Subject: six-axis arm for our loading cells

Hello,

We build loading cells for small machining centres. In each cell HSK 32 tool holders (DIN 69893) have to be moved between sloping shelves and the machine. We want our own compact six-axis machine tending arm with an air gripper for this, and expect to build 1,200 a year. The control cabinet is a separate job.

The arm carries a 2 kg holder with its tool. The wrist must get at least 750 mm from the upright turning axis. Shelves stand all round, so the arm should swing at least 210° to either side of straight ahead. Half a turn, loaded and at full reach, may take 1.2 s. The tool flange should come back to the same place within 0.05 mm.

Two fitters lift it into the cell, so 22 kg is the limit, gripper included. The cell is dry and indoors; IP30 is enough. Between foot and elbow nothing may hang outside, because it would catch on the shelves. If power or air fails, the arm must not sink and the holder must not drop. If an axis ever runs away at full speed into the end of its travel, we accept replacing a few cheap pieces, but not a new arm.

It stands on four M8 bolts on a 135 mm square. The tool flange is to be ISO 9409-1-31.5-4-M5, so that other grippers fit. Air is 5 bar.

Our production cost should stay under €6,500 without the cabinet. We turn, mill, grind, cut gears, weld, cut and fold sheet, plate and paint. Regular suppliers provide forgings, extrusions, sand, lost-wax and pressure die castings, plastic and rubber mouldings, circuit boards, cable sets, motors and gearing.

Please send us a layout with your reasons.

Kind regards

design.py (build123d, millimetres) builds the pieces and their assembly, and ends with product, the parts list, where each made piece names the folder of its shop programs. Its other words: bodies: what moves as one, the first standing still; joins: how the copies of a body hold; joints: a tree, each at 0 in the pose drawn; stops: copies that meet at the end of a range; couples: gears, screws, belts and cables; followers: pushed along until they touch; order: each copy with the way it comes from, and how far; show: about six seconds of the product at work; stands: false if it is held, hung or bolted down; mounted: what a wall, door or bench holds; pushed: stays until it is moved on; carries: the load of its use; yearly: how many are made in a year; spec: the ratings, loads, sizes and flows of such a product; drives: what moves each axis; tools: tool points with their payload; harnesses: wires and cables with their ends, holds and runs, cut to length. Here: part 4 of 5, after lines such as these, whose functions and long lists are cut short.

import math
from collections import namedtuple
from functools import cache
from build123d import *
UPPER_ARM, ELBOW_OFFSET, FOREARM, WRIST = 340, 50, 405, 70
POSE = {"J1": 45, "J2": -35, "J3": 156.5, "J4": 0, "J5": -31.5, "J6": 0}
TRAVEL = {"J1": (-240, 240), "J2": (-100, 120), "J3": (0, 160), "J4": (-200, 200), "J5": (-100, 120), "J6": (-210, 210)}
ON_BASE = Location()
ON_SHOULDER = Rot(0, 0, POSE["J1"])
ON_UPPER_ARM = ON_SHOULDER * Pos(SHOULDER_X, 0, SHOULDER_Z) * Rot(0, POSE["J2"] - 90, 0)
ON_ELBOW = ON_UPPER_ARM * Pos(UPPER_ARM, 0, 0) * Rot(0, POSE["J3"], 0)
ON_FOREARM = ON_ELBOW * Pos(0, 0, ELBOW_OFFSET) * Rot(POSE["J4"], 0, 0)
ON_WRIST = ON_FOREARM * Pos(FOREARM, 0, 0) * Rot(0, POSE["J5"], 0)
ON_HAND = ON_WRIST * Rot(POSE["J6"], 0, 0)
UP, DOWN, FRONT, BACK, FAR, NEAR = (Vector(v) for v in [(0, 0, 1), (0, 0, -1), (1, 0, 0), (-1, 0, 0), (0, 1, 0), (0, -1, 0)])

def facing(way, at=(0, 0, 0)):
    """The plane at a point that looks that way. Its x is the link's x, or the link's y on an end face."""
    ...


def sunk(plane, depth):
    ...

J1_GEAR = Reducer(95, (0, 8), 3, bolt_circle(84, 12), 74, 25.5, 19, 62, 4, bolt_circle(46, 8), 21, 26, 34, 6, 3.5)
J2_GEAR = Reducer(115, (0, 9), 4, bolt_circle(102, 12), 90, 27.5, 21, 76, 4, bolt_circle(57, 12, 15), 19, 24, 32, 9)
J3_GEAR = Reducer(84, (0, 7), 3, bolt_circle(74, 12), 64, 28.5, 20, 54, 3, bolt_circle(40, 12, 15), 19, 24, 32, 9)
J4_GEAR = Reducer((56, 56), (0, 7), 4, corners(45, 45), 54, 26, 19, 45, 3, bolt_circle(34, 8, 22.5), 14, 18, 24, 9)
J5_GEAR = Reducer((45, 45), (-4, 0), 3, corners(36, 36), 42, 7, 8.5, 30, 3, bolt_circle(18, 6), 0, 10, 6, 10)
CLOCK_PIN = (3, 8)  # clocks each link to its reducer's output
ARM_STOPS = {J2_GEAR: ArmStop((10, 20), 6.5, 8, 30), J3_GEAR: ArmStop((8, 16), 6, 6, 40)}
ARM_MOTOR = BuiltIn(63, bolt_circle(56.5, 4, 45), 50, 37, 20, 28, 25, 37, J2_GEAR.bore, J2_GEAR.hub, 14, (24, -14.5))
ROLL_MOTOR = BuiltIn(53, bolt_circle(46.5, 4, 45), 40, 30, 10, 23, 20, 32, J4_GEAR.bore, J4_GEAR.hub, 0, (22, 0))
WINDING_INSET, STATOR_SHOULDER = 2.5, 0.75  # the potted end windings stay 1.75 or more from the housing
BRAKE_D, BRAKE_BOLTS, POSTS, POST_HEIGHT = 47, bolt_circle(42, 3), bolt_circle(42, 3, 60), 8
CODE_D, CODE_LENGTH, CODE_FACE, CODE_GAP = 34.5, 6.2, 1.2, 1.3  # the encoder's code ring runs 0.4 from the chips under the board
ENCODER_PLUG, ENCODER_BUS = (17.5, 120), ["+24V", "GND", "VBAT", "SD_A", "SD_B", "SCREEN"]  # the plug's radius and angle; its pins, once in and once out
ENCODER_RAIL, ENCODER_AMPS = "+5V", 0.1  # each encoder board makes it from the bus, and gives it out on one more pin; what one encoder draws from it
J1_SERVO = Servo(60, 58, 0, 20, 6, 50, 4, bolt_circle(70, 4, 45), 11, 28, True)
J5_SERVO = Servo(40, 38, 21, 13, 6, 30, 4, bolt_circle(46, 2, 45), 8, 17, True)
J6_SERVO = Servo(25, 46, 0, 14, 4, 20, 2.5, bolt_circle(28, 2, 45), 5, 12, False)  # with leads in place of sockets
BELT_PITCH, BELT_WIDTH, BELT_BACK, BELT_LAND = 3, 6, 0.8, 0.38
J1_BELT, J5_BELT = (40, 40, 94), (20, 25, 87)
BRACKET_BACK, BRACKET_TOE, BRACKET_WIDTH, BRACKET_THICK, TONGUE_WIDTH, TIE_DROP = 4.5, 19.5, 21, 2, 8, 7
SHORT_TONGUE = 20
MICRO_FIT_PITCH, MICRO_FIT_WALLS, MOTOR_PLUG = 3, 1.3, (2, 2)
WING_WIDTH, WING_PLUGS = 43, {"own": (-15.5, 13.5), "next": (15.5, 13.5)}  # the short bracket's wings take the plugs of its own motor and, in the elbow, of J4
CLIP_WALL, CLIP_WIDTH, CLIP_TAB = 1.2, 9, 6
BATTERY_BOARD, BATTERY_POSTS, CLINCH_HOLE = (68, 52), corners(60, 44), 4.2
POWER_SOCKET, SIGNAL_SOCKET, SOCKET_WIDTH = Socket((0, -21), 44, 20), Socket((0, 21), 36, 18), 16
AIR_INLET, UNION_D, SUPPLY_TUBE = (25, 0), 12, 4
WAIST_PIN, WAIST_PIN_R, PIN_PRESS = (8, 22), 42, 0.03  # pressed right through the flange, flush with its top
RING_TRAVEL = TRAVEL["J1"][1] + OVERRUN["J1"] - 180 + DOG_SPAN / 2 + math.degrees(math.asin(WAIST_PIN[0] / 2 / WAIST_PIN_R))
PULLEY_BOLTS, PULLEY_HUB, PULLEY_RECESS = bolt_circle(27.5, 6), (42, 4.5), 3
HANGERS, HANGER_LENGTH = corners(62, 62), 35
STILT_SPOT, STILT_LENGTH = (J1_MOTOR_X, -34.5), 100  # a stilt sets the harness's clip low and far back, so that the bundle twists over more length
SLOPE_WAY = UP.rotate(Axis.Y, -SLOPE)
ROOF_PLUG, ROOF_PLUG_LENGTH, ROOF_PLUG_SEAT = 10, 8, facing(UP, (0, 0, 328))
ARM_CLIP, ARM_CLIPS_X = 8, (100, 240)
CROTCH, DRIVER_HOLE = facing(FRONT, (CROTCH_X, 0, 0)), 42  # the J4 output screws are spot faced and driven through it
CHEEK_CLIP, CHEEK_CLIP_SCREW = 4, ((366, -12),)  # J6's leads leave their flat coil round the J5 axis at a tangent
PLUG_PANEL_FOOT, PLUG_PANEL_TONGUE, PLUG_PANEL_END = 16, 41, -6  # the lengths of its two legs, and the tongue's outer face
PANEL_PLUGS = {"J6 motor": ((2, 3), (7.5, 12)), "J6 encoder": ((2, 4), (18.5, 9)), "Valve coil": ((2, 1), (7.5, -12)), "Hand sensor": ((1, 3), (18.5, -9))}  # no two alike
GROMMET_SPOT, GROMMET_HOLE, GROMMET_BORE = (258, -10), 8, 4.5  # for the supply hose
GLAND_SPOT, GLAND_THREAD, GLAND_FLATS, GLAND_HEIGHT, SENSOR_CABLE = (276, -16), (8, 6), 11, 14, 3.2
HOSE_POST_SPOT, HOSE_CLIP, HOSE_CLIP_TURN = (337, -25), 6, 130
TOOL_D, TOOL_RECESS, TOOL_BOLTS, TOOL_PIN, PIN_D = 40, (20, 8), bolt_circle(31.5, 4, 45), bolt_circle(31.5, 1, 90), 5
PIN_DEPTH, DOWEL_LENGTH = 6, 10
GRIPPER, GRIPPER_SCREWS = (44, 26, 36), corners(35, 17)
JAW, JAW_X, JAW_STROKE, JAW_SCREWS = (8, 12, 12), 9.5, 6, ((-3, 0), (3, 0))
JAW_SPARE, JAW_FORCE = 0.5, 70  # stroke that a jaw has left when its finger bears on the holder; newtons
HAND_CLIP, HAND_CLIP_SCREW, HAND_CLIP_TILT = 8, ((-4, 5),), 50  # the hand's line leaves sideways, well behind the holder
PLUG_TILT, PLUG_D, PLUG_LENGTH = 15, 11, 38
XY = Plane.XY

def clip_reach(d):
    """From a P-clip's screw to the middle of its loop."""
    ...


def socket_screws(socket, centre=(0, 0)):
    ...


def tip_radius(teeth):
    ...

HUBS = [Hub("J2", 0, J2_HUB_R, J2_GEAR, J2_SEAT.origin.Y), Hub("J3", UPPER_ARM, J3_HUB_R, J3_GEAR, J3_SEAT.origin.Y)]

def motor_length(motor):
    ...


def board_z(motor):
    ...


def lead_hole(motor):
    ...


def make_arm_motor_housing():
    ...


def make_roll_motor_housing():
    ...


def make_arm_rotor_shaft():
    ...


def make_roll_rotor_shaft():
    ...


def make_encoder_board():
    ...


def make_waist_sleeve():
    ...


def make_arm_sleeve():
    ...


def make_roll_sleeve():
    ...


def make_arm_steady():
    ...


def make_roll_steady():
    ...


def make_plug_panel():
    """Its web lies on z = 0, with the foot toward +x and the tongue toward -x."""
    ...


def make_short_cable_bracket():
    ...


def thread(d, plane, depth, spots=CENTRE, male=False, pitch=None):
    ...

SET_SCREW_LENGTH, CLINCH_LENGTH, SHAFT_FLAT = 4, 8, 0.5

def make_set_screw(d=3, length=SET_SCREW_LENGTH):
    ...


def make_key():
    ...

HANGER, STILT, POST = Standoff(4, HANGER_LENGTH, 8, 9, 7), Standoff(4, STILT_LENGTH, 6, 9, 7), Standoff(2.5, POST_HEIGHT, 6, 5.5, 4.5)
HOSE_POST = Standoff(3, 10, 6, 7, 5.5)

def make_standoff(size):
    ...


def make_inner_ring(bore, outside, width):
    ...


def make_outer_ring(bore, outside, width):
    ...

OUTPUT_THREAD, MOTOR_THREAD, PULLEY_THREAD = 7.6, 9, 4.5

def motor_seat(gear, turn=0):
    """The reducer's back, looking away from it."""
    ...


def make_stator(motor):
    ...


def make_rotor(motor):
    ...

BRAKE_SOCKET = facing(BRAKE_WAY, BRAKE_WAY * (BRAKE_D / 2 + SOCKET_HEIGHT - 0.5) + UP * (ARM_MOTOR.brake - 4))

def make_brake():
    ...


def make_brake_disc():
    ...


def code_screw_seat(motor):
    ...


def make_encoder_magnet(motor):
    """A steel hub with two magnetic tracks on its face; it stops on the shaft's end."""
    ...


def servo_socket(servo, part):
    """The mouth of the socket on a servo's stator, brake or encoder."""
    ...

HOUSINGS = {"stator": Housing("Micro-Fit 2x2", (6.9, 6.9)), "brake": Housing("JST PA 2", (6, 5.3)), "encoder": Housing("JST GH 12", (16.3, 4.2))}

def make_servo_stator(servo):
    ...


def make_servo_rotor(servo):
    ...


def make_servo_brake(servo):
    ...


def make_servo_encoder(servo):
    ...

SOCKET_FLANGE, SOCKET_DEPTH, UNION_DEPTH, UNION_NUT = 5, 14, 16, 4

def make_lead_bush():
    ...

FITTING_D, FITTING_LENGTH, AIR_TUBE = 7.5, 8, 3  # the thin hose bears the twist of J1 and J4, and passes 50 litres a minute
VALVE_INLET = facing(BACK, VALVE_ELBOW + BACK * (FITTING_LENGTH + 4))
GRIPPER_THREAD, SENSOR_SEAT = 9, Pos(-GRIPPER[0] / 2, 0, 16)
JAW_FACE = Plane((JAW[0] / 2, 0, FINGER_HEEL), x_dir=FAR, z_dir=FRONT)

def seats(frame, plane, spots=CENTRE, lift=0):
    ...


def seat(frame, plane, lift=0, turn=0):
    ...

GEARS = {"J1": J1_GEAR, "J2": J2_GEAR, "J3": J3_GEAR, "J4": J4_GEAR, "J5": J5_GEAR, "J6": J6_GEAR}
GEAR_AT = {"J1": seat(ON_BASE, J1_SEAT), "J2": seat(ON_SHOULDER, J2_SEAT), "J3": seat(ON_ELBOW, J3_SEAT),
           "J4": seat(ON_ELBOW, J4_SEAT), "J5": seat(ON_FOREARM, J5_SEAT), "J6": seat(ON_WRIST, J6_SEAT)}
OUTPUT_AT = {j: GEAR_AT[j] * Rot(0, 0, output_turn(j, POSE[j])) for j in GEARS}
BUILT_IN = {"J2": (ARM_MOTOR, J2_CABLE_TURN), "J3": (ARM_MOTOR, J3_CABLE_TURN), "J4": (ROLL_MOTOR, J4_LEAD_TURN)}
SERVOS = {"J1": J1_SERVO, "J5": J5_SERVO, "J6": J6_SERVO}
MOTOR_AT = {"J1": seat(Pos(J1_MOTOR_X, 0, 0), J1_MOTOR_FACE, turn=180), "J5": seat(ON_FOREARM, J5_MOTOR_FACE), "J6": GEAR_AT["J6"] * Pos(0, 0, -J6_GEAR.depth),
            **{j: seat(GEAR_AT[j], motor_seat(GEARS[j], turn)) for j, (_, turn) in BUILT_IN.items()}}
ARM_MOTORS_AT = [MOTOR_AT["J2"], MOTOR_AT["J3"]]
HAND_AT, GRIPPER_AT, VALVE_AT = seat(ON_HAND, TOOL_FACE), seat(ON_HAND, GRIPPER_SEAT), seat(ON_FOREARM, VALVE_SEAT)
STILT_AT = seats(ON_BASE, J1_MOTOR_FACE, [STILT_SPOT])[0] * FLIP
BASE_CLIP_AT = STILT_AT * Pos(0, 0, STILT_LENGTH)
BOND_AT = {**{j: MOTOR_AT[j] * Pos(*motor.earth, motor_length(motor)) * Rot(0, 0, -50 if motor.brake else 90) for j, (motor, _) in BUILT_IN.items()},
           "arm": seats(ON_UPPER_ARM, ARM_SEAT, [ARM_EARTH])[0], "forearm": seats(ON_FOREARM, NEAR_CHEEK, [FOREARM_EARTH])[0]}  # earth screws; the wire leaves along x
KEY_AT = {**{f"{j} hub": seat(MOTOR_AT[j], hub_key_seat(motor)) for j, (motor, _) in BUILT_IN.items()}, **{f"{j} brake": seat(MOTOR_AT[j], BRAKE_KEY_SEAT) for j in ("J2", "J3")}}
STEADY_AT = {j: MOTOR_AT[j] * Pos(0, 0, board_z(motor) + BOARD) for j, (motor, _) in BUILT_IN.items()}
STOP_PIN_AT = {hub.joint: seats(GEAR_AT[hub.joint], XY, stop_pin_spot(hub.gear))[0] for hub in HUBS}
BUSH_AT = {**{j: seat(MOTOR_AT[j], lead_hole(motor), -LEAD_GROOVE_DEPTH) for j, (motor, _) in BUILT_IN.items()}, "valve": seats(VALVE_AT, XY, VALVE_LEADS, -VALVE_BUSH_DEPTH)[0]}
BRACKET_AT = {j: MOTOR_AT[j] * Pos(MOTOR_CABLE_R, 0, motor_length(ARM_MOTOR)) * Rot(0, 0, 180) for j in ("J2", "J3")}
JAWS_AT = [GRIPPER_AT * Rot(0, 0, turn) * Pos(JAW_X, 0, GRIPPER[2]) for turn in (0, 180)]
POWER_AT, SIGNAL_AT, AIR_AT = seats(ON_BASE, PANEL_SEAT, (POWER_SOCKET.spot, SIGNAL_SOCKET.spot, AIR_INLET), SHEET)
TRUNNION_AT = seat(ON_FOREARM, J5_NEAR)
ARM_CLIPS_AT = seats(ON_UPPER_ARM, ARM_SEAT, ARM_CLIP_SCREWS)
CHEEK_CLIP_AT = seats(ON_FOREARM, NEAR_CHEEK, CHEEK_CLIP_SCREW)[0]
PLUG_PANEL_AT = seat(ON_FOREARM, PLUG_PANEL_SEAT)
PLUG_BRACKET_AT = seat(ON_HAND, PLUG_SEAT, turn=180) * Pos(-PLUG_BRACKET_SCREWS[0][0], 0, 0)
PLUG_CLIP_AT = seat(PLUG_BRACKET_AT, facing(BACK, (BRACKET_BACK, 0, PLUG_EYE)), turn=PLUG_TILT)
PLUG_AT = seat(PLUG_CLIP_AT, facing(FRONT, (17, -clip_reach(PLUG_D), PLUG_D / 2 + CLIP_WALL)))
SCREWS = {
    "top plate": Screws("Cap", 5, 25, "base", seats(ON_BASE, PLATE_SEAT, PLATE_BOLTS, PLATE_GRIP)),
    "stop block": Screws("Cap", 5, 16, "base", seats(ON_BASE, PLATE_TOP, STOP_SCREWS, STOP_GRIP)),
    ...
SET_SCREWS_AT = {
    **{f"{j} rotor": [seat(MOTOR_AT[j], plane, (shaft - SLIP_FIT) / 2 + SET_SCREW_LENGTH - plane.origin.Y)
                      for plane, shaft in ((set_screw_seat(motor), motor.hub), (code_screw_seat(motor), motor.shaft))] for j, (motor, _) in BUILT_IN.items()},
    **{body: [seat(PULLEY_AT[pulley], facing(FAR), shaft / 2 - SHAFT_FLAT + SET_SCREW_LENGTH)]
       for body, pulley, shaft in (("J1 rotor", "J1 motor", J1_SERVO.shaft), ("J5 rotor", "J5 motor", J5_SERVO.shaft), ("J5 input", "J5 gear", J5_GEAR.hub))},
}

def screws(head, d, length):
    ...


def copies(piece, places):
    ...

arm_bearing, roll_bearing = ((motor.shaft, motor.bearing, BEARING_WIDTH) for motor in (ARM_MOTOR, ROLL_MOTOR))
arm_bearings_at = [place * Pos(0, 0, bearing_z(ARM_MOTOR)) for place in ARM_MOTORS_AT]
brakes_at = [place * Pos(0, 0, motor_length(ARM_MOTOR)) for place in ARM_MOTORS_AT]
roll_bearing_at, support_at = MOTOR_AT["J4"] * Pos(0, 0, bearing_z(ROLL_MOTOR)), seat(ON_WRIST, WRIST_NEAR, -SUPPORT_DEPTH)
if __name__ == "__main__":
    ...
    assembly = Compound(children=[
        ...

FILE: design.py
        MOTOR_AT["J5"] * make_servo_encoder(J5_SERVO),  # J5 encoder-1
        MOTOR_AT["J6"] * make_servo_stator(J6_SERVO),  # J6 stator-1
        MOTOR_AT["J6"] * make_servo_rotor(J6_SERVO),  # J6 rotor-1
        MOTOR_AT["J6"] * make_servo_encoder(J6_SERVO),  # J6 encoder-1
        MOTOR_AT["J5"] * make_servo_brake(J5_SERVO),  # J5 brake-1
        *copies(make_arm_motor_housing(), ARM_MOTORS_AT),  # Arm motor housing
        *copies(make_arm_rotor_shaft(), ARM_MOTORS_AT),  # Arm rotor shaft
        *copies(make_stator(ARM_MOTOR), ARM_MOTORS_AT),  # Arm stator
        *copies(make_rotor(ARM_MOTOR), ARM_MOTORS_AT),  # Arm rotor
        *copies(make_inner_ring(*arm_bearing), arm_bearings_at),  # Arm bearing inner
        *copies(make_outer_ring(*arm_bearing), arm_bearings_at),  # Arm bearing outer
        *copies(make_brake(), brakes_at),  # Arm brake
        *copies(make_brake_disc(), brakes_at),  # Arm brake disc
        *copies(make_encoder_magnet(ARM_MOTOR), ARM_MOTORS_AT),  # Arm encoder magnet
        MOTOR_AT["J4"] * make_roll_motor_housing(),  # Roll motor housing-1
        MOTOR_AT["J4"] * make_roll_rotor_shaft(),  # Roll rotor shaft-1
        MOTOR_AT["J4"] * make_stator(ROLL_MOTOR),  # Roll stator-1
        MOTOR_AT["J4"] * make_rotor(ROLL_MOTOR),  # Roll rotor-1
        roll_bearing_at * make_inner_ring(*roll_bearing),  # Roll bearing inner-1
        roll_bearing_at * make_outer_ring(*roll_bearing),  # Roll bearing outer-1
        MOTOR_AT["J4"] * make_encoder_magnet(ROLL_MOTOR),  # Roll encoder magnet-1
        *copies(make_lead_bush(), BUSH_AT.values()),  # Lead bush
        *copies(make_standoff(POST), [place for j, (motor, _) in BUILT_IN.items() for place in seats(MOTOR_AT[j], XY, POSTS, board_z(motor) - POST_HEIGHT)]),  # Post
        *copies(make_encoder_board(), [MOTOR_AT[j] * Pos(0, 0, board_z(motor)) for j, (motor, _) in BUILT_IN.items()]),  # Encoder board
        OUTPUT_AT["J1"] * Pos(0, 0, J1_GEAR.face) * make_waist_sleeve(),  # Waist sleeve-1
        *copies(make_arm_sleeve(), [OUTPUT_AT[j] * Pos(0, 0, GEARS[j].face) for j in ("J2", "J3")]),  # Arm sleeve
        OUTPUT_AT["J4"] * Pos(0, 0, J4_GEAR.face) * make_roll_sleeve(),  # Roll sleeve-1
        *copies(make_arm_steady(), [STEADY_AT["J2"], STEADY_AT["J3"]]),  # Arm steady
        STEADY_AT["J4"] * make_roll_steady(),  # Roll steady-1
        *copies(make_key(), KEY_AT.values()),  # Key
        PLUG_PANEL_AT * make_plug_panel(),  # Plug panel-1
        *copies(make_short_cable_bracket(), BRACKET_AT.values()),  # Short cable bracket
        *copies(make_set_screw(), [place for places in SET_SCREWS_AT.values() for place in places]),  # Set screw
        *screws("Button", 3, 4),  # Button screw M3x4
        *screws("Button", 3, 6),  # Button screw M3x6
        *screws("Button", 3, 8),  # Button screw M3x8
        *screws("Button", 4, 6),  # Button screw M4x6
        *screws("Cap", 2.5, 8),  # Cap screw M2.5x8
        *screws("Cap", 2.5, 20),  # Cap screw M2.5x20
        *screws("Cap", 3, 10),  # Cap screw M3x10
        *screws("Cap", 3, 12),  # Cap screw M3x12
        *screws("Cap", 3, 14),  # Cap screw M3x14
        *screws("Cap", 3, 16),  # Cap screw M3x16
        *screws("Cap", 3, 20),  # Cap screw M3x20
        *screws("Cap", 3, 25),  # Cap screw M3x25
        *screws("Cap", 3, 30),  # Cap screw M3x30
        *screws("Cap", 3, 50),  # Cap screw M3x50
        *screws("Cap", 3, 60),  # Cap screw M3x60
        *screws("Cap", 4, 10),  # Cap screw M4x10
        *screws("Cap", 4, 16),  # Cap screw M4x16
        *screws("Cap", 5, 10),  # Cap screw M5x10
        *screws("Cap", 5, 16),  # Cap screw M5x16
        *screws("Cap", 5, 20),  # Cap screw M5x20
        *screws("Cap", 5, 25),  # Cap screw M5x25
        *screws("Cap", 5, 55),  # Cap screw M5x55
    ])


# ================================================================ parts list
def screw_name(group):
    return f"{group.head} screw M{group.d}x{group.length}"


def numbered(groups):
    """Copy names for groups {key: (piece, count)}, counted through in order."""
    used, names = {}, {}
    for key, (piece, count) in groups.items():
        names[key] = [f"{piece}-{used.get(piece, 0) + k + 1}" for k in range(count)]
        used[piece] = used.get(piece, 0) + count
    return names


SCREW_NAMES = numbered({key: (screw_name(group), len(group.seats)) for key, group in SCREWS.items()})
SET_SCREW_NAMES = numbered({body: ("Set screw", len(places)) for body, places in SET_SCREWS_AT.items()})
POST_NAMES = numbered({j: ("Post", len(POSTS)) for j in BUILT_IN})
BOND_NAMES, BUSH_NAMES = numbered(dict.fromkeys(BOND_AT, ("Bond lock washer", 1))), numbered(dict.fromkeys(BUSH_AT, ("Lead bush", 1)))
KEY_NAMES, CLOCK_NAMES = numbered(dict.fromkeys(KEY_AT, ("Key", 1))), numbered(dict.fromkeys(GEARS, ("Clock pin", 1)))
HANGER_NAMES, CLINCH_NAMES = numbered({"hangers": ("Hanger", len(HANGERS)), "clinch": ("Clinch standoff", len(BATTERY_POSTS))}).values()
WHITE_PAINT, WHITE_PLASTIC = "#eef0ee paint", "#eef0ee plastic"


def made(material, finish, *names):
    return {name: {"folder": name.lower().replace(" ", "_"), "material": material, "finish": finish} for name in names}


def bought(name, material, finish, grams, threads=None, **more):
    return {"bought": name, "material": material, "finish": finish, "grams": grams, **({"threads": threads} if threads else {}), **more}


def reducer_pieces(joint, name, grams):
    gear, back, hub = GEARS[joint], [], []
    if joint in BUILT_IN:
        back = thread(3, motor_seat(gear, BUILT_IN[joint][1]), MOTOR_THREAD, BUILT_IN[joint][0].bolts)
    elif joint == "J6":
        back = thread(J6_SERVO.screw, XY.offset(-gear.depth), -MOTOR_THREAD, J6_SERVO.bolts)
    elif joint == "J1":
        hub = thread(3, motor_seat(gear).offset(gear.hub_length), PULLEY_THREAD, PULLEY_BOLTS)
    name = f"strain wave reducer, {name}, sealed, with crossed roller bearing"
    return {f"{joint} reducer": bought(name, "alloy steel", "grey steel", grams[0], back),
            f"{joint} output": bought(name, "bearing steel", "bright steel", grams[1], thread(gear.out_screw, XY.offset(gear.face), OUTPUT_THREAD, gear.out_bolts)),
            f"{joint} wave generator": bought(name, "alloy steel", "bright steel", grams[2], hub)}


def servo_pieces(joint, name, **grams):
    looks = {"stator": ("aluminium", "black paint"), "rotor": ("steel", "bright steel"), "brake": ("steel", "dark grey paint"), "encoder": ("PBT-GF30", "black plastic")}
    return {f"{joint} {part}": bought(f"AC servo motor {name}, 17 bit multiturn absolute encoder", *looks[part], mass) for part, mass in grams.items()}


def built_in_pieces(size, name, bearing, motor, stator_grams, rotor_grams):
    return {f"{size} stator": bought(f"frameless servo motor {name}, potted winding", "laminated steel and copper", "copper", stator_grams),
            f"{size} rotor": bought(f"frameless servo motor {name}, potted winding", "steel ring with neodymium magnets", "nickel", rotor_grams),
            f"{size} bearing inner": {"bought": f"BEARING {bearing}"}, f"{size} bearing outer": {"bought": f"BEARING {bearing}"},
            f"{size} encoder magnet": bought(f"nonius code ring D{CODE_D}, 32 and 31 pole pairs, on a hub of bore {motor.shaft}", "steel", "dark grey steel", 22 if motor.brake else 31,
                                             thread(3, code_screw_seat(motor), (CODE_D - motor.shaft) / 2))}


def pulley_piece(teeth, bore, grams):
    return bought(f"timing pulley HTD 3M, {teeth} teeth, 6 mm belt, bore {bore}", "aluminium 6061", "aluminium", grams,
                  thread(3, facing(FAR, (0, tip_radius(teeth), 0)), tip_radius(teeth) - bore / 2))


def standoff_piece(size, grams):
    return bought(f"hexagon standoff M{size.d} x {size.length}, male and female", "steel", "zinc steel", grams,
                  thread(size.d, XY, size.stud, male=True) + thread(size.d, XY.offset(size.length), size.socket))


GRIPPER_NAME = f"parallel gripper with air cylinder, size 40, {JAW_STROKE} mm a jaw, {2 * JAW_FORCE} N at 5 bar, spring closed"
PIECES = {
    **made("aluminium A356", WHITE_PAINT, "Base", "Shoulder", "Upper arm", "Elbow", "Forearm"),
    **made("aluminium 6061-T6", WHITE_PAINT, "Top plate", "Stop block", "Waist flange", "Wrist body"),
    **made("aluminium 6061-T6", "aluminium", "Waist pulley", "Arm motor housing", "Roll motor housing", "Hand plate"),
    **made("PC-ABS V0", WHITE_PLASTIC, "Drum cover", "Upper arm cover", "Elbow cover", "Cable cover", "Belt cover", "Wrist cover"),
    **made("steel DC01", WHITE_PAINT, "Front cover", "Bottom cover", "Battery cover", "Neck plate", "Head plate", "Side plate"),
    **made("steel DC01", "zinc steel", "Connector panel"),
    **made("structural steel S355", "zinc steel", "Short cable bracket", "Plug bracket", "Plug panel", "Stop ring"),
    **made("mild steel S235", "zinc steel", "J1 motor plate", "J5 motor plate"),
    **made("steel C45", "bright steel", "Arm rotor shaft", "Roll rotor shaft", "Trunnion"),
    **made("stainless steel 303", "stainless steel", "Tool flange"),
    **made("aluminium 7075-T6", "black anodised", "Finger"),
    **made("PA6", "black plastic", "Arm steady", "Roll steady"),
    **made("aluminium 1050-H14", "aluminium", "J1 buffer", "J2 buffer", "J3 buffer"),
    **made("acetal (POM)", "white plastic", "Waist sleeve", "Arm sleeve", "Roll sleeve"),
    **made("FR4", "green", "Encoder board", "Battery board"),
    **reducer_pieces("J1", "hollow unit 20, 100 to 1, 40 N m", (938, 276, 120)),
    **reducer_pieces("J2", "hollow unit 25 with motor flange, 160 to 1, 67 N m", (1478, 430, 140)),
    **reducer_pieces("J3", "hollow unit 17 with motor flange, 100 to 1, 24 N m", (680, 200, 100)),
    **reducer_pieces("J4", "hollow unit 14 with motor flange, 80 to 1, 7.8 N m", (440, 142, 74)),
    **reducer_pieces("J5", "flat unit 11 with input shaft, 100 to 1, 5 N m", (115, 42, 8)),
    **reducer_pieces("J6", "unit 11 with motor flange, 50 to 1, 3.5 N m", (130, 55, 10)),
    **servo_pieces("J1", "60 square, 200 V 200 W, 0.64 N m", stator=580, rotor=200, encoder=60),
    **servo_pieces("J5", "40 square, 200 V 50 W, 0.16 N m, 24 V brake", stator=230, rotor=60, brake=170, encoder=30),
    **servo_pieces("J6", "25 square, 200 V 30 W, 0.095 N m", stator=125, rotor=30, encoder=15),
    **built_in_pieces("Arm", "50 x 20, 200 V 200 W, 0.6 N m", 6805, ARM_MOTOR, 165, 60),
    **built_in_pieces("Roll", "40 x 10, 200 V 50 W, 0.16 N m", 6804, ROLL_MOTOR, 60, 22),
    "Arm brake": bought("spring-applied brake 0.7 N m, 24 V 5 W, bore 25 with keyway", "steel", "black steel", 105, thread(POST.d, XY.offset(ARM_MOTOR.brake), POST.stud + 1, POSTS)),
    "Arm brake disc": bought("spring-applied brake 0.7 N m, 24 V 5 W, bore 25 with keyway", "steel", "grey steel", 24),
    "J1 motor pulley": pulley_piece(J1_BELT[1], J1_SERVO.shaft, 24),
    "J5 motor pulley": pulley_piece(J5_BELT[1], J5_SERVO.shaft, 9),
    "J5 gear pulley": pulley_piece(J5_BELT[0], J5_GEAR.hub, 6),
    **{f"{j} belt": bought(f"timing belt round-tooth 3 mm, 6 wide, endless, {belt[2] * BELT_PITCH} long, {belt[2]} teeth", "rubber", "black rubber", 4, flexible=True)
       for j, belt in (("J1", J1_BELT), ("J5", J5_BELT))},
    "Support bearing inner": bought("thin section ball bearing 6705, 25 x 32 x 4", "bearing steel", "bright steel", 3),
    "Support bearing outer": bought("thin section ball bearing 6705, 25 x 32 x 4", "bearing steel", "bright steel", 4),
    "Hanger": standoff_piece(HANGER, 11),
    "Stilt": standoff_piece(STILT, 33),
    "Hose post": {**standoff_piece(HOSE_POST, 2), "finish": "black steel"},
    "Earth lock washer": {"bought": "toothed lock washer for M4 earth screw", "material": "spring steel", "finish": "zinc steel"},
    "Bond lock washer": {"bought": "toothed lock washer for M3 earth screw", "material": "spring steel", "finish": "zinc steel"},
    "Post": standoff_piece(POST, 1),
    **{name: bought(f"panel socket, {socket.poles} poles, 500 V 5 A, keyed", "PBT-GF30 V0", "black plastic", grams, thread(3, facing(DOWN), SOCKET_FLANGE, socket_screws(socket)))
       for name, socket, grams in (("Power socket", POWER_SOCKET, 35), ("Signal socket", SIGNAL_SOCKET, 20))},
    "Air union": bought(f"bulkhead push-in union from {SUPPLY_TUBE} to {AIR_TUBE} mm tube, M12x1", "brass", "nickel", 15, thread(UNION_D, XY, 10, male=True, pitch=1)),
    "Union nut": bought("panel nut M12x1", "brass", "nickel", 2, thread(UNION_D, facing(DOWN), UNION_NUT, pitch=1)),
    **{name: bought(f"nylon P-clip {d}", "PA6", "black plastic", 1)
       for name, d in (("Base clip", f"{ARM_CLIP} for M{STILT.d}"), ("Arm clip", ARM_CLIP), ("Cheek clip", CHEEK_CLIP), ("Hose clip", HOSE_CLIP), ("Plug clip", PLUG_D), ("Hand clip", HAND_CLIP))},
    "Grommet": bought(f"rubber grommet {GROMMET_HOLE} x {GROMMET_BORE}, barbed, for a 5 mm wall", "rubber NBR", "black rubber", 0.6),
    "Cable gland": bought("cable gland M8 for 3 to 5 mm cable", "PA6", "black plastic", 2, thread(GLAND_THREAD[0], XY, GLAND_THREAD[1], male=True)),
    "Blanking plug": bought(f"push-in blanking plug {DRIVER_HOLE}", "rubber EPDM", "light grey rubber", 4),
    "Trunnion bush": bought("flanged nylon bush 20 x 18 x 14", "PA6", "black plastic", 1),
    "Screw plug": bought("hexagon socket screw plug DIN 906 M10x1", "steel", "nickel", 4, thread(ROOF_PLUG, XY, ROOF_PLUG_LENGTH, male=True)),
    "Key": bought("parallel key DIN 6885 A 3x3x6", "steel C45", "bright steel", 0.4),
    "Clock pin": {"bought": f"ISO2338 {CLOCK_PIN[0]}x{CLOCK_PIN[1]}"},
    **{f"{j} stop pin": bought(f"hardened dowel pin ISO 8734 {d}x{length}", "hardened steel", "bright steel", grams)
       for j, (d, length), grams in (("J1", WAIST_PIN, 8.6), ("J2", ARM_STOPS[J2_GEAR].pin, 12.3), ("J3", ARM_STOPS[J3_GEAR].pin, 6.3))},
    "Lead bush": bought("push-in cable bush 6 x 4", "silicone rubber", "black rubber", 0.1),
    "Valve": bought("5/2 solenoid valve 24 V 0.5 W, single coil, spring return, push-in fittings, with leads", "aluminium", "light grey plastic", 40),
    "Gripper body": bought(GRIPPER_NAME, "aluminium", "#5a4a28 paint", 165, thread(3, facing(DOWN), GRIPPER_THREAD, GRIPPER_SCREWS)),
    "Gripper jaw": bought(GRIPPER_NAME, "hardened steel", "bright steel", 13, thread(3, JAW_FACE, JAW[0], JAW_SCREWS)),
    "Jaw sensor": bought("magnetic proximity switch 24 V PNP", "PBT-GF30", "black plastic", 2),

    "Sensor socket": bought("M8 cable socket, angled, 3 poles, metal", "brass", "nickel", 14, thread(8, facing(DOWN), 7, pitch=1)),
    "Sensor plug": bought("M8 cable plug, 3 poles, metal", "brass", "nickel", 14, thread(8, XY, 6, male=True, pitch=1)),
    "Clinch standoff": {"bought": f"STANDOFF M3x{CLINCH_LENGTH}"},
    "Dowel": {"bought": f"ISO2338 {PIN_D}x{DOWEL_LENGTH}"},
    "Nut": {"bought": "ISO4032 M3"},
    "Set screw": {"bought": f"ISO4026 M3x{SET_SCREW_LENGTH}"},
    **{screw_name(group): {"bought": f"{'ISO4762' if group.head == 'Cap' else 'ISO7380'} M{group.d}x{group.length}", "material": "steel", "finish": "nickel"} for group in SCREWS.values()},
}


# ================================================================ what moves
def motor_part(joint, part):
    return {"J2": f"Arm {part}-1", "J3": f"Arm {part}-2", "J4": f"Roll {part}-1"}[joint]


def encoder_board(joint):
    return f"Encoder board-{list(BUILT_IN).index(joint) + 1}"


def standing_parts(joint):
    parts = ["motor housing", "stator", "bearing outer", "steady"] + ["brake"] * bool(BUILT_IN[joint][0].brake)
    return [f"{joint} reducer-1", *(motor_part(joint, part) for part in parts), *BUSH_NAMES[joint], *BOND_NAMES[joint], *POST_NAMES[joint], encoder_board(joint)]


def spinning_parts(joint):
    parts = ["rotor shaft", "rotor", "bearing inner", "encoder magnet"] + ["brake disc"] * bool(BUILT_IN[joint][0].brake)
    return [f"{joint} wave generator-1", *(motor_part(joint, part) for part in parts), *KEY_NAMES[f"{joint} hub"], *KEY_NAMES.get(f"{joint} brake", [])]


BUFFER_NAMES = [f"{hub.joint} buffer-{k}" for hub in HUBS for k in (1, 2)]
WAIST_BUFFERS = ["J1 buffer-1", "J1 buffer-2"]
CARRIED = {
    "base": ["Base-1"],
    "stop ring": ["Stop ring-1"],
    "shoulder": ["J1 output-1", *CLOCK_NAMES["J1"], "Waist sleeve-1", "Waist flange-1", "J1 stop pin-1", "Shoulder-1", "Screw plug-1", "Screw plug-2",
                 "Drum cover-1", "Neck plate-1", "Short cable bracket-1", "J2 stop pin-1", *standing_parts("J2")],
    "upper arm": ["J2 output-1", "J3 output-1", *CLOCK_NAMES["J2"], *CLOCK_NAMES["J3"], "Arm sleeve-1", "Arm sleeve-2", "Upper arm-1", *BUFFER_NAMES, "Upper arm cover-1",
                  "Arm clip-1", "Arm clip-2", *BOND_NAMES["arm"]],
    "elbow": ["Elbow-1", "Elbow cover-1", "Head plate-1", "Short cable bracket-2", "J3 stop pin-1", *standing_parts("J3"), *standing_parts("J4")],
    "forearm": ["J4 output-1", *CLOCK_NAMES["J4"], "Roll sleeve-1", "Forearm-1", "Plug panel-1", "Side plate-1", "Cable cover-1", "Belt cover-1", "Cheek clip-1",
                "Grommet-1", "Cable gland-1", "Hose post-1", "Hose clip-1", "Blanking plug-1", "Valve-1", *BUSH_NAMES["valve"], *BOND_NAMES["forearm"],
                "J5 motor plate-1", "J5 stator-1", "J5 brake-1", "J5 encoder-1", "J5 belt-1", "J5 reducer-1", "Trunnion-1", "Trunnion bush-1", "Support bearing inner-1"],
    "wrist": ["J5 output-1", *CLOCK_NAMES["J5"], "Wrist body-1", "Wrist cover-1", "Support bearing outer-1", "J6 reducer-1", "J6 stator-1", "J6 encoder-1"],
    "hand": ["J6 output-1", *CLOCK_NAMES["J6"], "Tool flange-1", "Dowel-1", "Hand plate-1", "Hand clip-1", "Gripper body-1", "Jaw sensor-1", "Plug bracket-1", "Plug clip-1", "Nut-1",
             "Sensor socket-1", "Sensor plug-1"],
    "far jaw": ["Gripper jaw-1", "Finger-1"],
    "near jaw": ["Gripper jaw-2", "Finger-2"],
    "J1 input": ["J1 wave generator-1", "Waist pulley-1"],
    "J1 rotor": ["J1 rotor-1", "J1 motor pulley-1"],
    **{f"{j} rotor": spinning_parts(j) for j in BUILT_IN},
    "J5 input": ["J5 wave generator-1", "J5 gear pulley-1"],
    "J5 rotor": ["J5 rotor-1", "J5 motor pulley-1"],
    "J6 rotor": ["J6 rotor-1", "J6 wave generator-1"],
}
BODIES = {body: parts + SET_SCREW_NAMES.get(body, []) + [name for key, group in SCREWS.items() if group.body == body for name in SCREW_NAMES[key]]
          for body, parts in CARRIED.items()}
JOINS = [
    *[[motor_part(j, a), motor_part(j, b), how] for j in BUILT_IN for a, b, how in (
        ("stator", "motor housing", "glue"), ("bearing inner", "rotor shaft", "press"), ("rotor", "rotor shaft", "glue"))],  # the bearings have C3 clearance
    *[[name, "Battery cover-1", "press"] for name in CLINCH_NAMES],  # clinched: the sheet flows into a groove under the head
    ["Support bearing outer-1", "Wrist body-1", "press"], ["Trunnion bush-1", "Trunnion-1", "press"], ["Blanking plug-1", "Forearm-1", "press"],
    *[[name, "Upper arm-1", "glue"] for name in BUFFER_NAMES], *[[name, "Top plate-1", "glue"] for name in WAIST_BUFFERS],
    *[[*BUSH_NAMES[j], motor_part(j, "motor housing"), "press"] for j in BUILT_IN], [*BUSH_NAMES["valve"], "Forearm-1", "press"],
    ["J6 wave generator-1", "J6 rotor-1", "glue"],  # the shaft's flat carries the torque
    ["J1 stop pin-1", "Waist flange-1", "press"],
    # The other pins are m6 in reamed holes, both drawn at their nominal size
    ["Dowel-1", "Tool flange-1", "press"], *[[*CLOCK_NAMES[j], f"{j} output-1", "press"] for j in GEARS],
    *[[f"{j} stop pin-1", f"{j} reducer-1", "press"] for j in STOP_PIN_AT],
    ["Jaw sensor-1", "Gripper body-1", "press"],  # its own grub screw wedges it in the slot
    ["Sensor plug-1", "Plug clip-1", "clamp"],
    ["Grommet-1", "Forearm-1", "snap"],
]


def spot(frame, x=0, y=0, z=0):
    return list((frame * Pos(x, y, z)).position)


def heading(frame, way=UP):
    return list((frame * Pos(way)).position - frame.position)


def hinge(name, on, moves, frame, way=UP):
    travel = {"range": [end - POSE[name] for end in TRAVEL[name]]} if name in TRAVEL else {}
    return {"name": name, "type": "hinge", "on": on, "moves": moves, "at": spot(frame), "axis": heading(frame, way), **travel}


JOINTS = [
    hinge("J1", "base", "shoulder", GEAR_AT["J1"]),
    hinge("J2", "shoulder", "upper arm", ON_UPPER_ARM, FAR),
    hinge("J3", "upper arm", "elbow", ON_ELBOW, FAR),
    hinge("J4", "elbow", "forearm", GEAR_AT["J4"]),
    hinge("J5", "forearm", "wrist", ON_WRIST, FAR),
    hinge("J6", "wrist", "hand", GEAR_AT["J6"]),
    *[{"name": jaw, "type": "slide", "on": "hand", "moves": jaw, "at": spot(place), "axis": heading(place, FRONT), "range": [0, JAW_STROKE]}
      for jaw, place in zip(("far jaw", "near jaw"), JAWS_AT)],
    {**hinge("stop ring", "base", "stop ring", GEAR_AT["J1"]), "range": [-RING_TRAVEL, RING_TRAVEL]},
    hinge("J1 input", "base", "J1 input", GEAR_AT["J1"]),
    hinge("J1 rotor", "base", "J1 rotor", MOTOR_AT["J1"]),
    hinge("J2 rotor", "shoulder", "J2 rotor", GEAR_AT["J2"]),
    hinge("J3 rotor", "elbow", "J3 rotor", GEAR_AT["J3"], DOWN),
    hinge("J4 rotor", "elbow", "J4 rotor", GEAR_AT["J4"]),
    hinge("J5 input", "forearm", "J5 input", GEAR_AT["J5"], DOWN),
    hinge("J5 rotor", "forearm", "J5 rotor", MOTOR_AT["J5"]),
    hinge("J6 rotor", "wrist", "J6 rotor", GEAR_AT["J6"]),
]
COUPLES = [
    *[{"follows": f"{j} {shaft}", "drive": j, "ratio": -ratio, "between": [f"{j} wave generator-1", f"{j} output-1"], "unit": True}
      for j, shaft, ratio in (("J1", "input", 100), ("J2", "rotor", 160), ("J3", "rotor", 100), ("J4", "rotor", 80), ("J5", "input", 100), ("J6", "rotor", 50))],
    {"follows": "J1 rotor", "drive": "J1 input", "between": ["J1 motor pulley-1", "Waist pulley-1"], "belt": "J1 belt-1"},
    {"follows": "J5 rotor", "drive": "J5 input", "between": ["J5 motor pulley-1", "J5 gear pulley-1"], "belt": "J5 belt-1"},
]
# No rating is above the reducer's, nor above the motor's torque times the ratio at 0.65 efficiency (0.7 for J6).
DRIVES = [
    *[{"joint": j, "by": [motor_part(j, part) if j in BUILT_IN else f"{j} {part}-1" for part in ("stator", "rotor")], "rated": rated, "peak": peak, "speed": speed, "brake": brake}
      for j, rated, peak, speed, brake in (("J1", 40, 82, 300, False), ("J2", 61, 176, 150, True), ("J3", 24, 54, 300, True),
                                           ("J4", 7.8, 23, 450, False), ("J5", 5, 11, 450, True), ("J6", 3.3, 8.3, 720, False))],
    # One piston moves both jaws through a wedge; each is listed with half of its force
    *[{"joint": jaw, "by": ["Gripper body-1", f"Gripper jaw-{k + 1}"], "rated": JAW_FORCE, "peak": JAW_FORCE, "speed": 100} for k, jaw in enumerate(("far jaw", "near jaw"))],
]


# ================================================================ order of assembly
def put(names, frame=None, way=UP, travel=60):
    step = {"put": [names] if isinstance(names, str) else list(names)}
    return step if frame is None else {**step, "from": heading(frame, way), "travel": travel}


def tighten(*keys):
    return [put(SCREW_NAMES[key], SCREWS[key].seats[0], travel=SCREWS[key].length + 2) for key in keys]


def reach_in(names, frame, *moves):
    """Pieces that go in through a hatch or bore; the moves lead from their place outward."""
    return {"put": names, "path": [heading(frame, move) for move in moves]}


def lock(body):
    return [put(name, place, travel=20) for name, place in zip(SET_SCREW_NAMES[body], SET_SCREWS_AT[body])]


def bond(place):
    return [put(BOND_NAMES[place], BOND_AT[place], travel=20), *tighten(f"{place} bond")]


def bench(name, *steps):
    return {"group": name, "steps": list(steps)}


def reducer(joint):
    return [f"{joint} reducer-1", f"{joint} output-1", f"{joint} wave generator-1"]


def servo(joint):
    return [f"{joint} {part}-1" for part in ("stator", "rotor", "encoder") + ("brake",) * bool(SERVOS[joint].brake)]


def pinned_reducer(joint, *way):
    return [put(reducer(joint), *way), put(CLOCK_NAMES[joint] + [f"{joint} stop pin-1"] * (joint in STOP_PIN_AT), GEAR_AT[joint], travel=25)]


def key(place):
    return put(KEY_NAMES[place], KEY_AT[place], travel=10)


def built_in_drive(joint):
    """The motor is built by itself, its bearing pressed on while the shaft stands on its socket. With reducer, brake and encoder it makes one cartridge."""
    at, part = MOTOR_AT[joint], lambda name: motor_part(joint, name)
    brake = [key(f"{joint} brake"), put([part("brake"), part("brake disc")], at), *tighten(f"{joint} brake")] if BUILT_IN[joint][0].brake else bond(joint)
    return [bench(f"{joint} rotor set", put(part("rotor shaft")), put(part("rotor"), at, travel=70)),
            bench(f"{joint} motor", put(part("motor housing")), put(part("stator"), at, DOWN), put(BUSH_NAMES[joint], BUSH_AT[joint], travel=20),
                  put(f"@{joint} rotor set", at, DOWN, 80), put([part("bearing outer"), part("bearing inner")], at), *brake),
            bench(f"{joint} drive", *pinned_reducer(joint), key(f"{joint} hub"), put(f"@{joint} motor", at), *tighten(f"{joint} motor"),
                  put(part("encoder magnet"), at), *lock(f"{joint} rotor"),
                  put(POST_NAMES[joint], at), put(encoder_board(joint), at), put(part("steady"), at), *tighten(f"{joint} board"))]


def close(name, frame, way):
    return [put(f"{name}-1", frame, way), *tighten(name.lower())]


ORDER = [
    put("Base-1"),
    bench("waist gear", put("Top plate-1"), *pinned_reducer("J1", ON_BASE), *tighten("J1 gear"), put("Waist pulley-1", ON_BASE, DOWN), *tighten("waist pulley"),
          put(HANGER_NAMES, ON_BASE, DOWN)),
    put("@waist gear", ON_BASE), *tighten("top plate"), *close("Stop block", ON_BASE, UP),
    bench("J1 motor", put("J1 motor plate-1"), put(servo("J1"), ON_BASE, DOWN), *tighten("J1 motor"), put("J1 motor pulley-1", ON_BASE), *lock("J1 rotor"),
          put("Stilt-1", ON_BASE, DOWN), put("Earth lock washer-1", ON_BASE, DOWN), *tighten("earth")),
    put("@J1 motor", ON_BASE, DOWN, 170), {"put": ["J1 belt-1"], "in_place": "wound"}, *tighten("J1 plate"),
    bench("waist flange", put("Waist flange-1"), put("J1 stop pin-1", ON_BASE, DOWN)),
    put(WAIST_BUFFERS, ON_BASE), put("Stop ring-1", ON_BASE), put("Waist sleeve-1", ON_BASE, travel=90),  # the ring is greased
    put("@waist flange", ON_BASE), *tighten("J1 output"),
    put("Shoulder-1", ON_BASE, travel=70), *tighten("collar"), put(SCREW_NAMES["chin"], ON_BASE, travel=130), put(["Screw plug-1", "Screw plug-2"], ON_BASE, travel=20),
    *built_in_drive("J2"), put("@J2 drive", ON_SHOULDER, FAR, 150), *tighten("J2 gear"),
    reach_in(["Short cable bracket-1"], MOTOR_AT["J2"], FRONT * 2, UP * 40), *tighten("J2 bracket"),
    bench("upper arm", put("Upper arm-1"), put(BUFFER_NAMES, ON_UPPER_ARM, NEAR)),
    put("Arm sleeve-1", ON_SHOULDER, FAR, 150), put("@upper arm", ON_SHOULDER, FAR), *tighten("J2 output"),
    *built_in_drive("J3"), *built_in_drive("J4"),
    bench("elbow", put("Elbow-1"), put("@J3 drive", ON_ELBOW, FAR, 120), *tighten("J3 gear"),
          reach_in(["Short cable bracket-2"], MOTOR_AT["J3"], FRONT * 2, UP * 40), *tighten("J3 bracket"),
          put("@J4 drive", ON_ELBOW, FRONT, 110), *tighten("J4 gear", "snout side", "snout chamfer", "snout belly"), put("Arm sleeve-2", ON_ELBOW, FAR, 140),
          put("Roll sleeve-1", ON_ELBOW, FRONT, 110)),
    put("@elbow", ON_ELBOW, NEAR), *tighten("J3 output"),
    put("Forearm-1", ON_FOREARM, FRONT),
    put(SCREW_NAMES["J4 output"], ON_FOREARM, FRONT, 290), put("Blanking plug-1", ON_FOREARM, FRONT, 110),
    reach_in(["Plug panel-1"], ON_FOREARM, FRONT * 50, FAR * 50), *tighten("plug panel"),
    # In service the wrist's cover comes off with J5 at 90.
    bench("wrist", put("Wrist body-1"), put(["Support bearing outer-1", "Support bearing inner-1"], ON_WRIST, NEAR), *close("Wrist cover", ON_WRIST, BACK)),
    bench("J5 gear", *pinned_reducer("J5")),
    put("@wrist", ON_FOREARM, FRONT, 110), put("@J5 gear", ON_FOREARM, FAR), *tighten("J5 gear", "J5 output"),
    put("J5 gear pulley-1", ON_FOREARM, FAR), *lock("J5 input"),
    bench("J5 motor", put("J5 motor plate-1"), put(servo("J5"), ON_FOREARM, NEAR), *tighten("J5 motor"), put("J5 motor pulley-1", ON_FOREARM, FAR), *lock("J5 rotor")),
    put("@J5 motor", ON_FOREARM, FAR, 95), {"put": ["J5 belt-1"], "in_place": "wound"}, *tighten("J5 plate"),
    bench("J6 drive", *pinned_reducer("J6"), put(servo("J6"), ON_WRIST, BACK), *tighten("J6 motor")),
    # J6's leads are tied along the motor on the bench, and go ahead of it through the open bearing; the trunnion is slipped over them.
    put("@J6 drive", ON_WRIST, FRONT, 95), *tighten("J6 gear"), put("Tool flange-1", HAND_AT), *tighten("J6 output"),
    bench("trunnion", put("Trunnion-1"), put("Trunnion bush-1", TRUNNION_AT)), put("@trunnion", TRUNNION_AT), *tighten("trunnion"),
    *close("Base clip", ON_BASE, DOWN), put(["Arm clip-1", "Arm clip-2"], ON_UPPER_ARM, FAR), *tighten("arm clips"), *close("Cheek clip", ON_FOREARM, NEAR),
    *[step for place in ("J2", "arm", "J3", "forearm") for step in bond(place)],
    put(BUSH_NAMES["valve"], ON_FOREARM), put("Cable gland-1", ON_FOREARM), put("Hose post-1", ON_FOREARM), *close("Valve", ON_FOREARM, UP), put("Grommet-1", ON_FOREARM),
    bench("panel", put("Connector panel-1"), *close("Power socket", ON_BASE, BACK), *close("Signal socket", ON_BASE, BACK), put("Air union-1", ON_BASE, BACK),
          put("Union nut-1", ON_BASE, FRONT)),
    put("@panel", ON_BASE, BACK), *tighten("panel"),
    bench("battery", put("Battery cover-1"), put(CLINCH_NAMES, ON_BASE, BACK), *close("Battery board", ON_BASE, FRONT)),
    put("@battery", ON_BASE, BACK), *tighten("battery cover"), *close("Bottom cover", ON_BASE, DOWN),
    put("Front cover-1", ON_BASE, FRONT), *[put(name, place, travel=8) for name, place in zip(SCREW_NAMES["front cover"], SCREWS["front cover"].seats)],
    *close("Neck plate", ON_SHOULDER, SLOPE_WAY), *close("Drum cover", ON_SHOULDER, NEAR), *close("Upper arm cover", ON_UPPER_ARM, FAR),
    *close("Elbow cover", ON_ELBOW, NEAR), *close("Head plate", ON_ELBOW, UP),
    put("Dowel-1", HAND_AT),
    bench("hand", put("Hand plate-1"), put(["Gripper body-1", "Gripper jaw-1", "Gripper jaw-2"], HAND_AT), *tighten("gripper"),
          put("Finger-1", ON_HAND, FAR), *tighten("far finger"), put("Finger-2", ON_HAND, NEAR), *tighten("near finger"), put("Jaw sensor-1", ON_HAND, NEAR)),
    put("@hand", HAND_AT), *tighten("hand plate"), *close("Hand clip", HAND_AT, UP), *close("Hose clip", ON_FOREARM, UP),
    bench("sensor plug", put("Plug bracket-1"), *close("Plug clip", PLUG_CLIP_AT, UP), put("Nut-1", PLUG_CLIP_AT), put("Sensor plug-1", PLUG_AT), put("Sensor socket-1", PLUG_AT)),
    put("@sensor plug", PLUG_BRACKET_AT), *tighten("plug bracket"),
    *close("Side plate", ON_FOREARM, NEAR), *close("Cable cover", ON_FOREARM, NEAR), *close("Belt cover", ON_FOREARM, FAR),
]


# The controller stands in a cabinet of its own and fuses each rail. Its stop button and door switch first halt the axes under power (stop category 1),
# then cut the amplifiers, short the windings through braking resistors and drop the brakes.
# Power socket   1-18   U V W of J1 to J6, from six 200 V amplifiers: 1.5 A (4.5 peak) for J1 to J3, 0.6 A (1.8 peak) for J4 to J6
#                19, 20 protective earth, to the base, and from link to link as far as the forearm; each motor's case is earthed from its link
# Signal socket  1-6    24 V 0.15 A, the low-battery input and the screened RS-485 pair of the encoder bus. The bus goes in and out of the battery board
#                       and of each encoder on contacts of its own, and is terminated in the controller and in J6's encoder.
#                       J2's board makes the 5 V for J1's encoder too, and J4's for those of J5 and J6; the last of them gets 4.9 V
#                7-12   24 V 0.25 A and a switched return for each of the brakes of J2, J3 and J5
#                13-17  24 V 0.02 A for the valve and its switched return; supply and input of the jaw sensor
# Air union             5 bar to the valve
def plug(on, by, frame, mouth, **more):
    at = seat(frame, mouth)
    return {"on": on, "by": by, "at": spot(at), "out": heading(at), "row": heading(at, FRONT), **more}


def earth_ring(washer, screw):
    """Its barrel is sized for all the wires that meet in it."""
    at = SCREWS[screw].seats[0]
    return {"on": washer, "by": f"ring M{SCREWS[screw].d}", "at": spot(at), "out": heading(at, FRONT), "row": heading(at)}


def held(frame, along, *at, **by):
    return {**by, "at": spot(frame, *at), "along": heading(frame, along)}


def tie(bracket, place):
    return held(BRACKET_AT[place], UP, 0, 0, SHORT_TONGUE - TIE_DROP, tie=bracket)


def clipped(clip, frame, d):
    return held(frame, FRONT, 0, -clip_reach(d), d / 2 + CLIP_WALL, by=clip)


def led(frame, *points):
    return [spot(frame, *point) for point in points]


def coil(frame, turns, radii, heights):
    """Points of a spiral about a frame's z, from the first angle, radius and height to the second."""
    count = math.ceil(abs(turns[1] - turns[0]) / 45)
    steps = [[first + (last - first) * k / count for first, last in (turns, radii, heights)] for k in range(count + 1)]
    return [spot(frame * Rot(0, 0, turn), radius, 0, height) for turn, radius, height in steps]


def micro_fit(poles):
    return "Micro-Fit {}x{}".format(*poles)


# Units that come with leads part from the arm's harness at inline pairs: the copy whose window holds one, its housing, frame, and the mouth of the arm's half.
INLINE = {
    **{f"{j} motor": (f"Short cable bracket-{k}", micro_fit(MOTOR_PLUG), BRACKET_AT[place], sunk(facing(way, (BRACKET_BACK + BRACKET_THICK / 2, *WING_PLUGS[wing])), BRACKET_THICK))
       for j, k, place, wing, way in (("J2", 1, "J2", "own", BACK), ("J3", 2, "J3", "own", BACK), ("J4", 2, "J3", "next", FRONT))},
    **{name: ("Plug panel-1", micro_fit(poles), PLUG_PANEL_AT, Plane((*at, -BRACKET_THICK / 2), x_dir=FAR if poles[1] > 1 else FRONT, z_dir=UP)) for name, (poles, at) in PANEL_PLUGS.items()},
}
PHASES = list(zip("UVW", ("brown", "black", "grey")))
BUS_OUT = len(ENCODER_BUS)  # the bus leaves a socket so many pins after those at which it came in


def lead_plug(name, **more):
    on, by, frame, mouth = INLINE[name]
    return plug(on, by, frame, mouth.reverse(), mates=f"Arm.{name}", **more)


def phase_wires(joint, source, first_pin, load):
    size, amps = ("AWG24", 1.5) if joint in ("J1", "J2", "J3") else ("AWG28", 0.6)
    return [[f"{joint} {phase}", f"{source}.{first_pin + n}", f"{load}.{n + 1}", f"{size} PTFE flex {colour}", amps] for n, (phase, colour) in enumerate(PHASES)]


def earth_wire(source, load, size="AWG22"):
    return ["PE", source, load, f"{size} PTFE flex green-yellow"]


def bus_wires(source, load, skip=BUS_OUT):
    return [[ENCODER_BUS[pin - 1], f"{source}.{skip + pin}", f"{load}.{pin}", f"AWG28 PTFE flex {colour}", amps] for pin, colour, amps in ((2, "black", 2 * ENCODER_AMPS), (3, "orange", 0.01))]


def bus_feed(source, load, encoders):
    """24 V for so many encoders, at the regulators' 85 % efficiency."""
    return [ENCODER_BUS[0], source, f"{load}.1", "AWG28 PTFE flex yellow", encoders * ENCODER_AMPS / 4]


def rail_feed(source, load, encoders):
    return [ENCODER_RAIL, source, f"{load}.1", "AWG28 PTFE flex red", encoders * ENCODER_AMPS]


def bus_pair(source, load, skip=BUS_OUT):
    cores = [[net, str(skip + n + 4), str(n + 4), colour, 0.02] for n, (net, colour) in enumerate(zip(ENCODER_BUS[3:], ("white", "blue", "grey")))]
    return {"kind": "3x0.05 PTFE robot cable, twisted pair and drain, screened", "d": 1.6, "from": source, "to": load, "cores": cores}


def built_in_leads(joint):
    """The housings of J2 and J3 carry the earth wire of their links; J4's is earthed through its plug."""
    motor, at = BUILT_IN[joint][0], MOTOR_AT[joint]
    winding = sunk(lead_hole(motor), (motor.housing - motor.stator) / 2 + WINDING_INSET)
    length, way = (55, (4, 31, 56)) if motor.brake else (78, (-6, 30, 34))
    leads = {"name": f"{joint} leads", "after": f"@{joint} motor",
             "ends": {"motor plug": lead_plug(f"{joint} motor", after=SCREW_NAMES[f"{joint} {'bracket' if motor.brake else 'gear'}"][0], fitted_in_place=True),
                      "stator": plug(motor_part(joint, "stator"), "lead", at, winding, pitch=1.1)},
             "runs": [{"via": ["motor plug", length, spot(at, *way), "stator"], "cover": "sleeve"}],
             "wires": phase_wires(joint, "motor plug", 1, "stator")}
    if not motor.brake:
        leads["ends"]["earth"] = earth_ring(*BOND_NAMES[joint], f"{joint} bond")
        leads["runs"].append(["motor plug", 72, spot(at, 8, 30, 44), "earth"])
        leads["wires"].append(earth_wire("motor plug.4", "earth.1"))
    return leads


J6_BACK = -J6_SERVO.stator - J6_SERVO.encoder
J6_LEADS = {
    "name": "J6 leads",
    "after": "@J6 drive",
    "ends": {"motor plug": lead_plug("J6 motor"), "encoder plug": lead_plug("J6 encoder"),
             **{part: plug("J6 encoder-1", "lead", MOTOR_AT["J6"], facing(DOWN, (0, y, J6_BACK)), pitch=1.2) for part, y in (("motor", -5), ("encoder", 5))}},
    "holds": {"cheek clip": clipped("Cheek clip-1", CHEEK_CLIP_AT, CHEEK_CLIP), "motor tie": held(ON_WRIST, BACK, -25, -15, 0, tie="J6 encoder-1", after=SCREW_NAMES["J6 motor"][0])},
    "runs": [
        ["motor", 38, *led(ON_WRIST, (-43, -8, -4)), "motor tie"], ["encoder", 73, *led(ON_WRIST, (-43, -8, 4)), "motor tie"],
        # The leads take the wrist's bend in a flat coil under the cover, which winds and unwinds like a clock spring.
        {"via": ["motor tie", 260, *led(ON_WRIST, (-9, -15, 0), (0, -24, 0)), *coil(TRUNNION_AT, (420, 330), (7, 16), (4, 6.4)), *coil(TRUNNION_AT, (290, -90), (17, 23), (6.4, 6.4)), "cheek clip"],
         "cover": "sleeve"},
        {"via": ["cheek clip", 127, *led(ON_FOREARM, (328, -34, -23), (292, -34, -23), (280, -26, -16), (279, -4, -14)), "motor plug"], "cover": "sleeve"},
        ["cheek clip", 137, *led(ON_FOREARM, (328, -35, -23), (292, -35, -23), (279, -24, -15), (279, 6, -12)), "encoder plug"],
    ],
    "wires": [*phase_wires("J6", "motor plug", 1, "motor"), earth_wire("motor plug.4", "motor.4"), rail_feed("encoder plug.1", "encoder", 1), *bus_wires("encoder plug", "encoder", 0)],
    "cables": [bus_pair("encoder plug", "encoder", 0)],
}
BUS_STOPS = ["battery", *(f"{j} encoder" for j in GEARS)]
EARTH_PLACES = ("J2", "arm", "J3", "forearm")
EARTH_STOPS = ["power.20", *(f"{place} earth.1" for place in EARTH_PLACES)]
VALVE_NETS = [("Valve +24V", "red"), ("Valve", "black")]
SENSOR_NETS, M8_PINS = [("Hand +24V", "brown", 0.02), ("Hand 0V", "blue", 0.02), ("Jaws", "black", 0.01)], "134"  # M8 of 3 poles, IEC 61076-2-104


def sensor_cores(source_pins, load_pins):
    return [[net, source, load, colour, amps] for (net, colour, amps), source, load in zip(SENSOR_NETS, source_pins, load_pins)]


ARM_HARNESS = {  # loose high-flex wires, greased where they twist and padded with silicone tape under each tie
    "name": "Arm",
    "after": "Grommet-1",
    "ends": {  # the four housings that don't pass the sleeve of J4 go on after threading
        "power": plug("Power socket-1", "Micro-Fit 2x10", POWER_AT, facing(DOWN, DOWN * SOCKET_DEPTH)),
        "signal": plug("Signal socket-1", "Micro-Fit 2x9", SIGNAL_AT, facing(DOWN, DOWN * SOCKET_DEPTH)),
        "air": plug("Air union-1", "fitting", AIR_AT, facing(DOWN, DOWN * UNION_DEPTH)),
        "battery": {"board": "Battery board-1", "ref": "J1"},
        "earth": earth_ring("Earth lock washer-1", "earth"),
        **{f"{place} earth": earth_ring(*BOND_NAMES[place], f"{place} bond") for place in EARTH_PLACES},
        **{f"{j} {part.replace('stator', 'motor')}": plug(f"{j} {part}-1", HOUSINGS[part].name, MOTOR_AT[j], servo_socket(SERVOS[j], part), fitted_in_place=(j, part) == ("J5", "encoder"))
           for j in ("J1", "J5") for part in HOUSINGS if getattr(SERVOS[j], part)},
        **{f"{j} encoder": {"board": encoder_board(j), "ref": "J1", "keyed": "label"} for j in BUILT_IN},
        **{f"{j} brake": plug(motor_part(j, "brake"), HOUSINGS["brake"].name, MOTOR_AT[j] * Pos(0, 0, motor_length(ARM_MOTOR)), BRAKE_SOCKET) for j in ("J2", "J3")},
        **{name: plug(*pair, mates="{} leads.{} plug".format(*name.split()), fitted_in_place=name.startswith(("J6", "Hand"))) for name, pair in INLINE.items()},
        "valve air": plug("Valve-1", "fitting", VALVE_AT, VALVE_INLET),
    },
    "holds": {
        "base clip": clipped("Base clip-1", BASE_CLIP_AT, ARM_CLIP),
        "battery tie": held(STILT_AT, UP, -5.8, 0, STILT_LENGTH / 2, tie="Stilt-1"),
        "J2 tie": tie("Short cable bracket-1", "J2"),
        "lower clip": clipped("Arm clip-1", ARM_CLIPS_AT[0], ARM_CLIP),
        "upper clip": clipped("Arm clip-2", ARM_CLIPS_AT[1], ARM_CLIP),
        "J3 tie": tie("Short cable bracket-2", "J3"),
        "forearm tie": held(PLUG_PANEL_AT, DOWN, PLUG_PANEL_END + BRACKET_THICK + 3.5, 0, PLUG_PANEL_TONGUE - TIE_DROP, tie="Plug panel-1"),
    },
    "runs": [
        ["power", 120, "base clip"], ["signal", 110, "base clip"], ["air", 125, "base clip"],
        ["battery", 135, *led(ON_BASE, (-124, -12, 145), (-112, -37, 122)), "battery tie", 80, *led(ON_BASE, (-102, -40, 52)), "base clip"],
        ["base clip", 95, *led(ON_BASE, (-46, -22, 52), (-30, -8, 80)), "J1 motor"],
        ["base clip", 110, *led(ON_BASE, (-50, -18, 48), (-30, -8, 60)), "J1 encoder"],
        ["base clip", 135, *led(ON_BASE, (-48, -30, 56), (-42, -16, 122)), "earth"],
        # Across J1 and J4 the bundle is free from one wide bow to the next, so that all of its length shares the twist.
        ["base clip", 440, *led(ON_BASE, (-20, -18, 26), (22, -6, 55), (0, 0, 135), (0, 0, 225)), *led(ON_SHOULDER, (6, 4, 280), (44, -14, 295)), "J2 tie"],
        ["J2 tie", 350, *led(MOTOR_AT["J2"], (21, 0, 104), (0, 0, 78), (0, 0, -50)), *led(ON_UPPER_ARM, (24, 93, 0)), "lower clip", 141, "upper clip"],
        ["lower clip", 38, *led(ON_UPPER_ARM, (124, 93, 7)), "arm earth"],
        ["upper clip", 323, *led(ON_UPPER_ARM, (UPPER_ARM - 24, 92, 0)), *led(MOTOR_AT["J3"], (0, 0, -50), (0, 0, 20), (0, 0, 74), (21, 0, 95)), "J3 tie"],
        ["J2 tie", 41, *led(MOTOR_AT["J2"], (48, 7, 78), (52, 13, 71)), "J2 motor"],
        ["J2 tie", 82, *led(MOTOR_AT["J2"], (34, 9, 86), (8, 18, 96)), "J2 encoder"],
        ["J2 tie", 75, *led(MOTOR_AT["J2"], (38, -7, 78), (24, -32, 68)), "J2 brake"],
        ["J2 tie", 42, *led(MOTOR_AT["J2"], (44, -14, 50)), "J2 earth"],
        ["J3 tie", 70, *led(MOTOR_AT["J3"], (42, -8, 55), (36, -24, 58), (22, -33, 62)), "J3 brake"],
        ["J3 tie", 39, *led(MOTOR_AT["J3"], (46, 7, 53), (51, 12, 60)), "J3 motor"],
        ["J3 tie", 105, *led(MOTOR_AT["J3"], (34, 9, 84), (8, 18, 94)), "J3 encoder"],
        ["J3 tie", 42, *led(MOTOR_AT["J3"], (44, -14, 50)), "J3 earth"],
        ["J3 tie", 90, *led(ON_ELBOW, (28, -24, 46)), "J4 encoder"],
        ["J3 tie", 48, *led(MOTOR_AT["J3"], (38, -7, 78), (27, -13, 72)), "J4 motor"],
        ["J3 tie", 350, *led(ON_ELBOW, (14, -28, 44), (-12, -6, 52), (-12, 20, 56), (12, 27, 55), (34, 8, 51), (57, 0, ELBOW_OFFSET)), "forearm tie"],
        ["forearm tie", 70, *led(ON_FOREARM, (237, -3, -14), (254, -14, -9)), "J5 motor"],
        ["forearm tie", 82, *led(ON_FOREARM, (240, -3, 14), (256, -21, 11)), "J5 encoder"],
        ["forearm tie", 70, *led(ON_FOREARM, (237, -3, -13), (256, -16, -7)), "J5 brake"],
        ["forearm tie", 78, *led(ON_FOREARM, (238, -3, -15), (258, -16, -15), (268, -24, -12)), "forearm earth"],
        ["forearm tie", 128, *led(ON_FOREARM, (243, 1, 9), (*GROMMET_SPOT, 30), (254, -10, 54)), "valve air"],
        ["forearm tie", 40, *led(ON_FOREARM, (236, 4, -14)), "J6 motor"], ["forearm tie", 70, *led(ON_FOREARM, (236, 12, -6)), "J6 encoder"],
        ["forearm tie", 40, *led(ON_FOREARM, (236, 4, 14)), "Valve coil"], ["forearm tie", 40, *led(ON_FOREARM, (236, 12, 6)), "Hand sensor"],
    ],
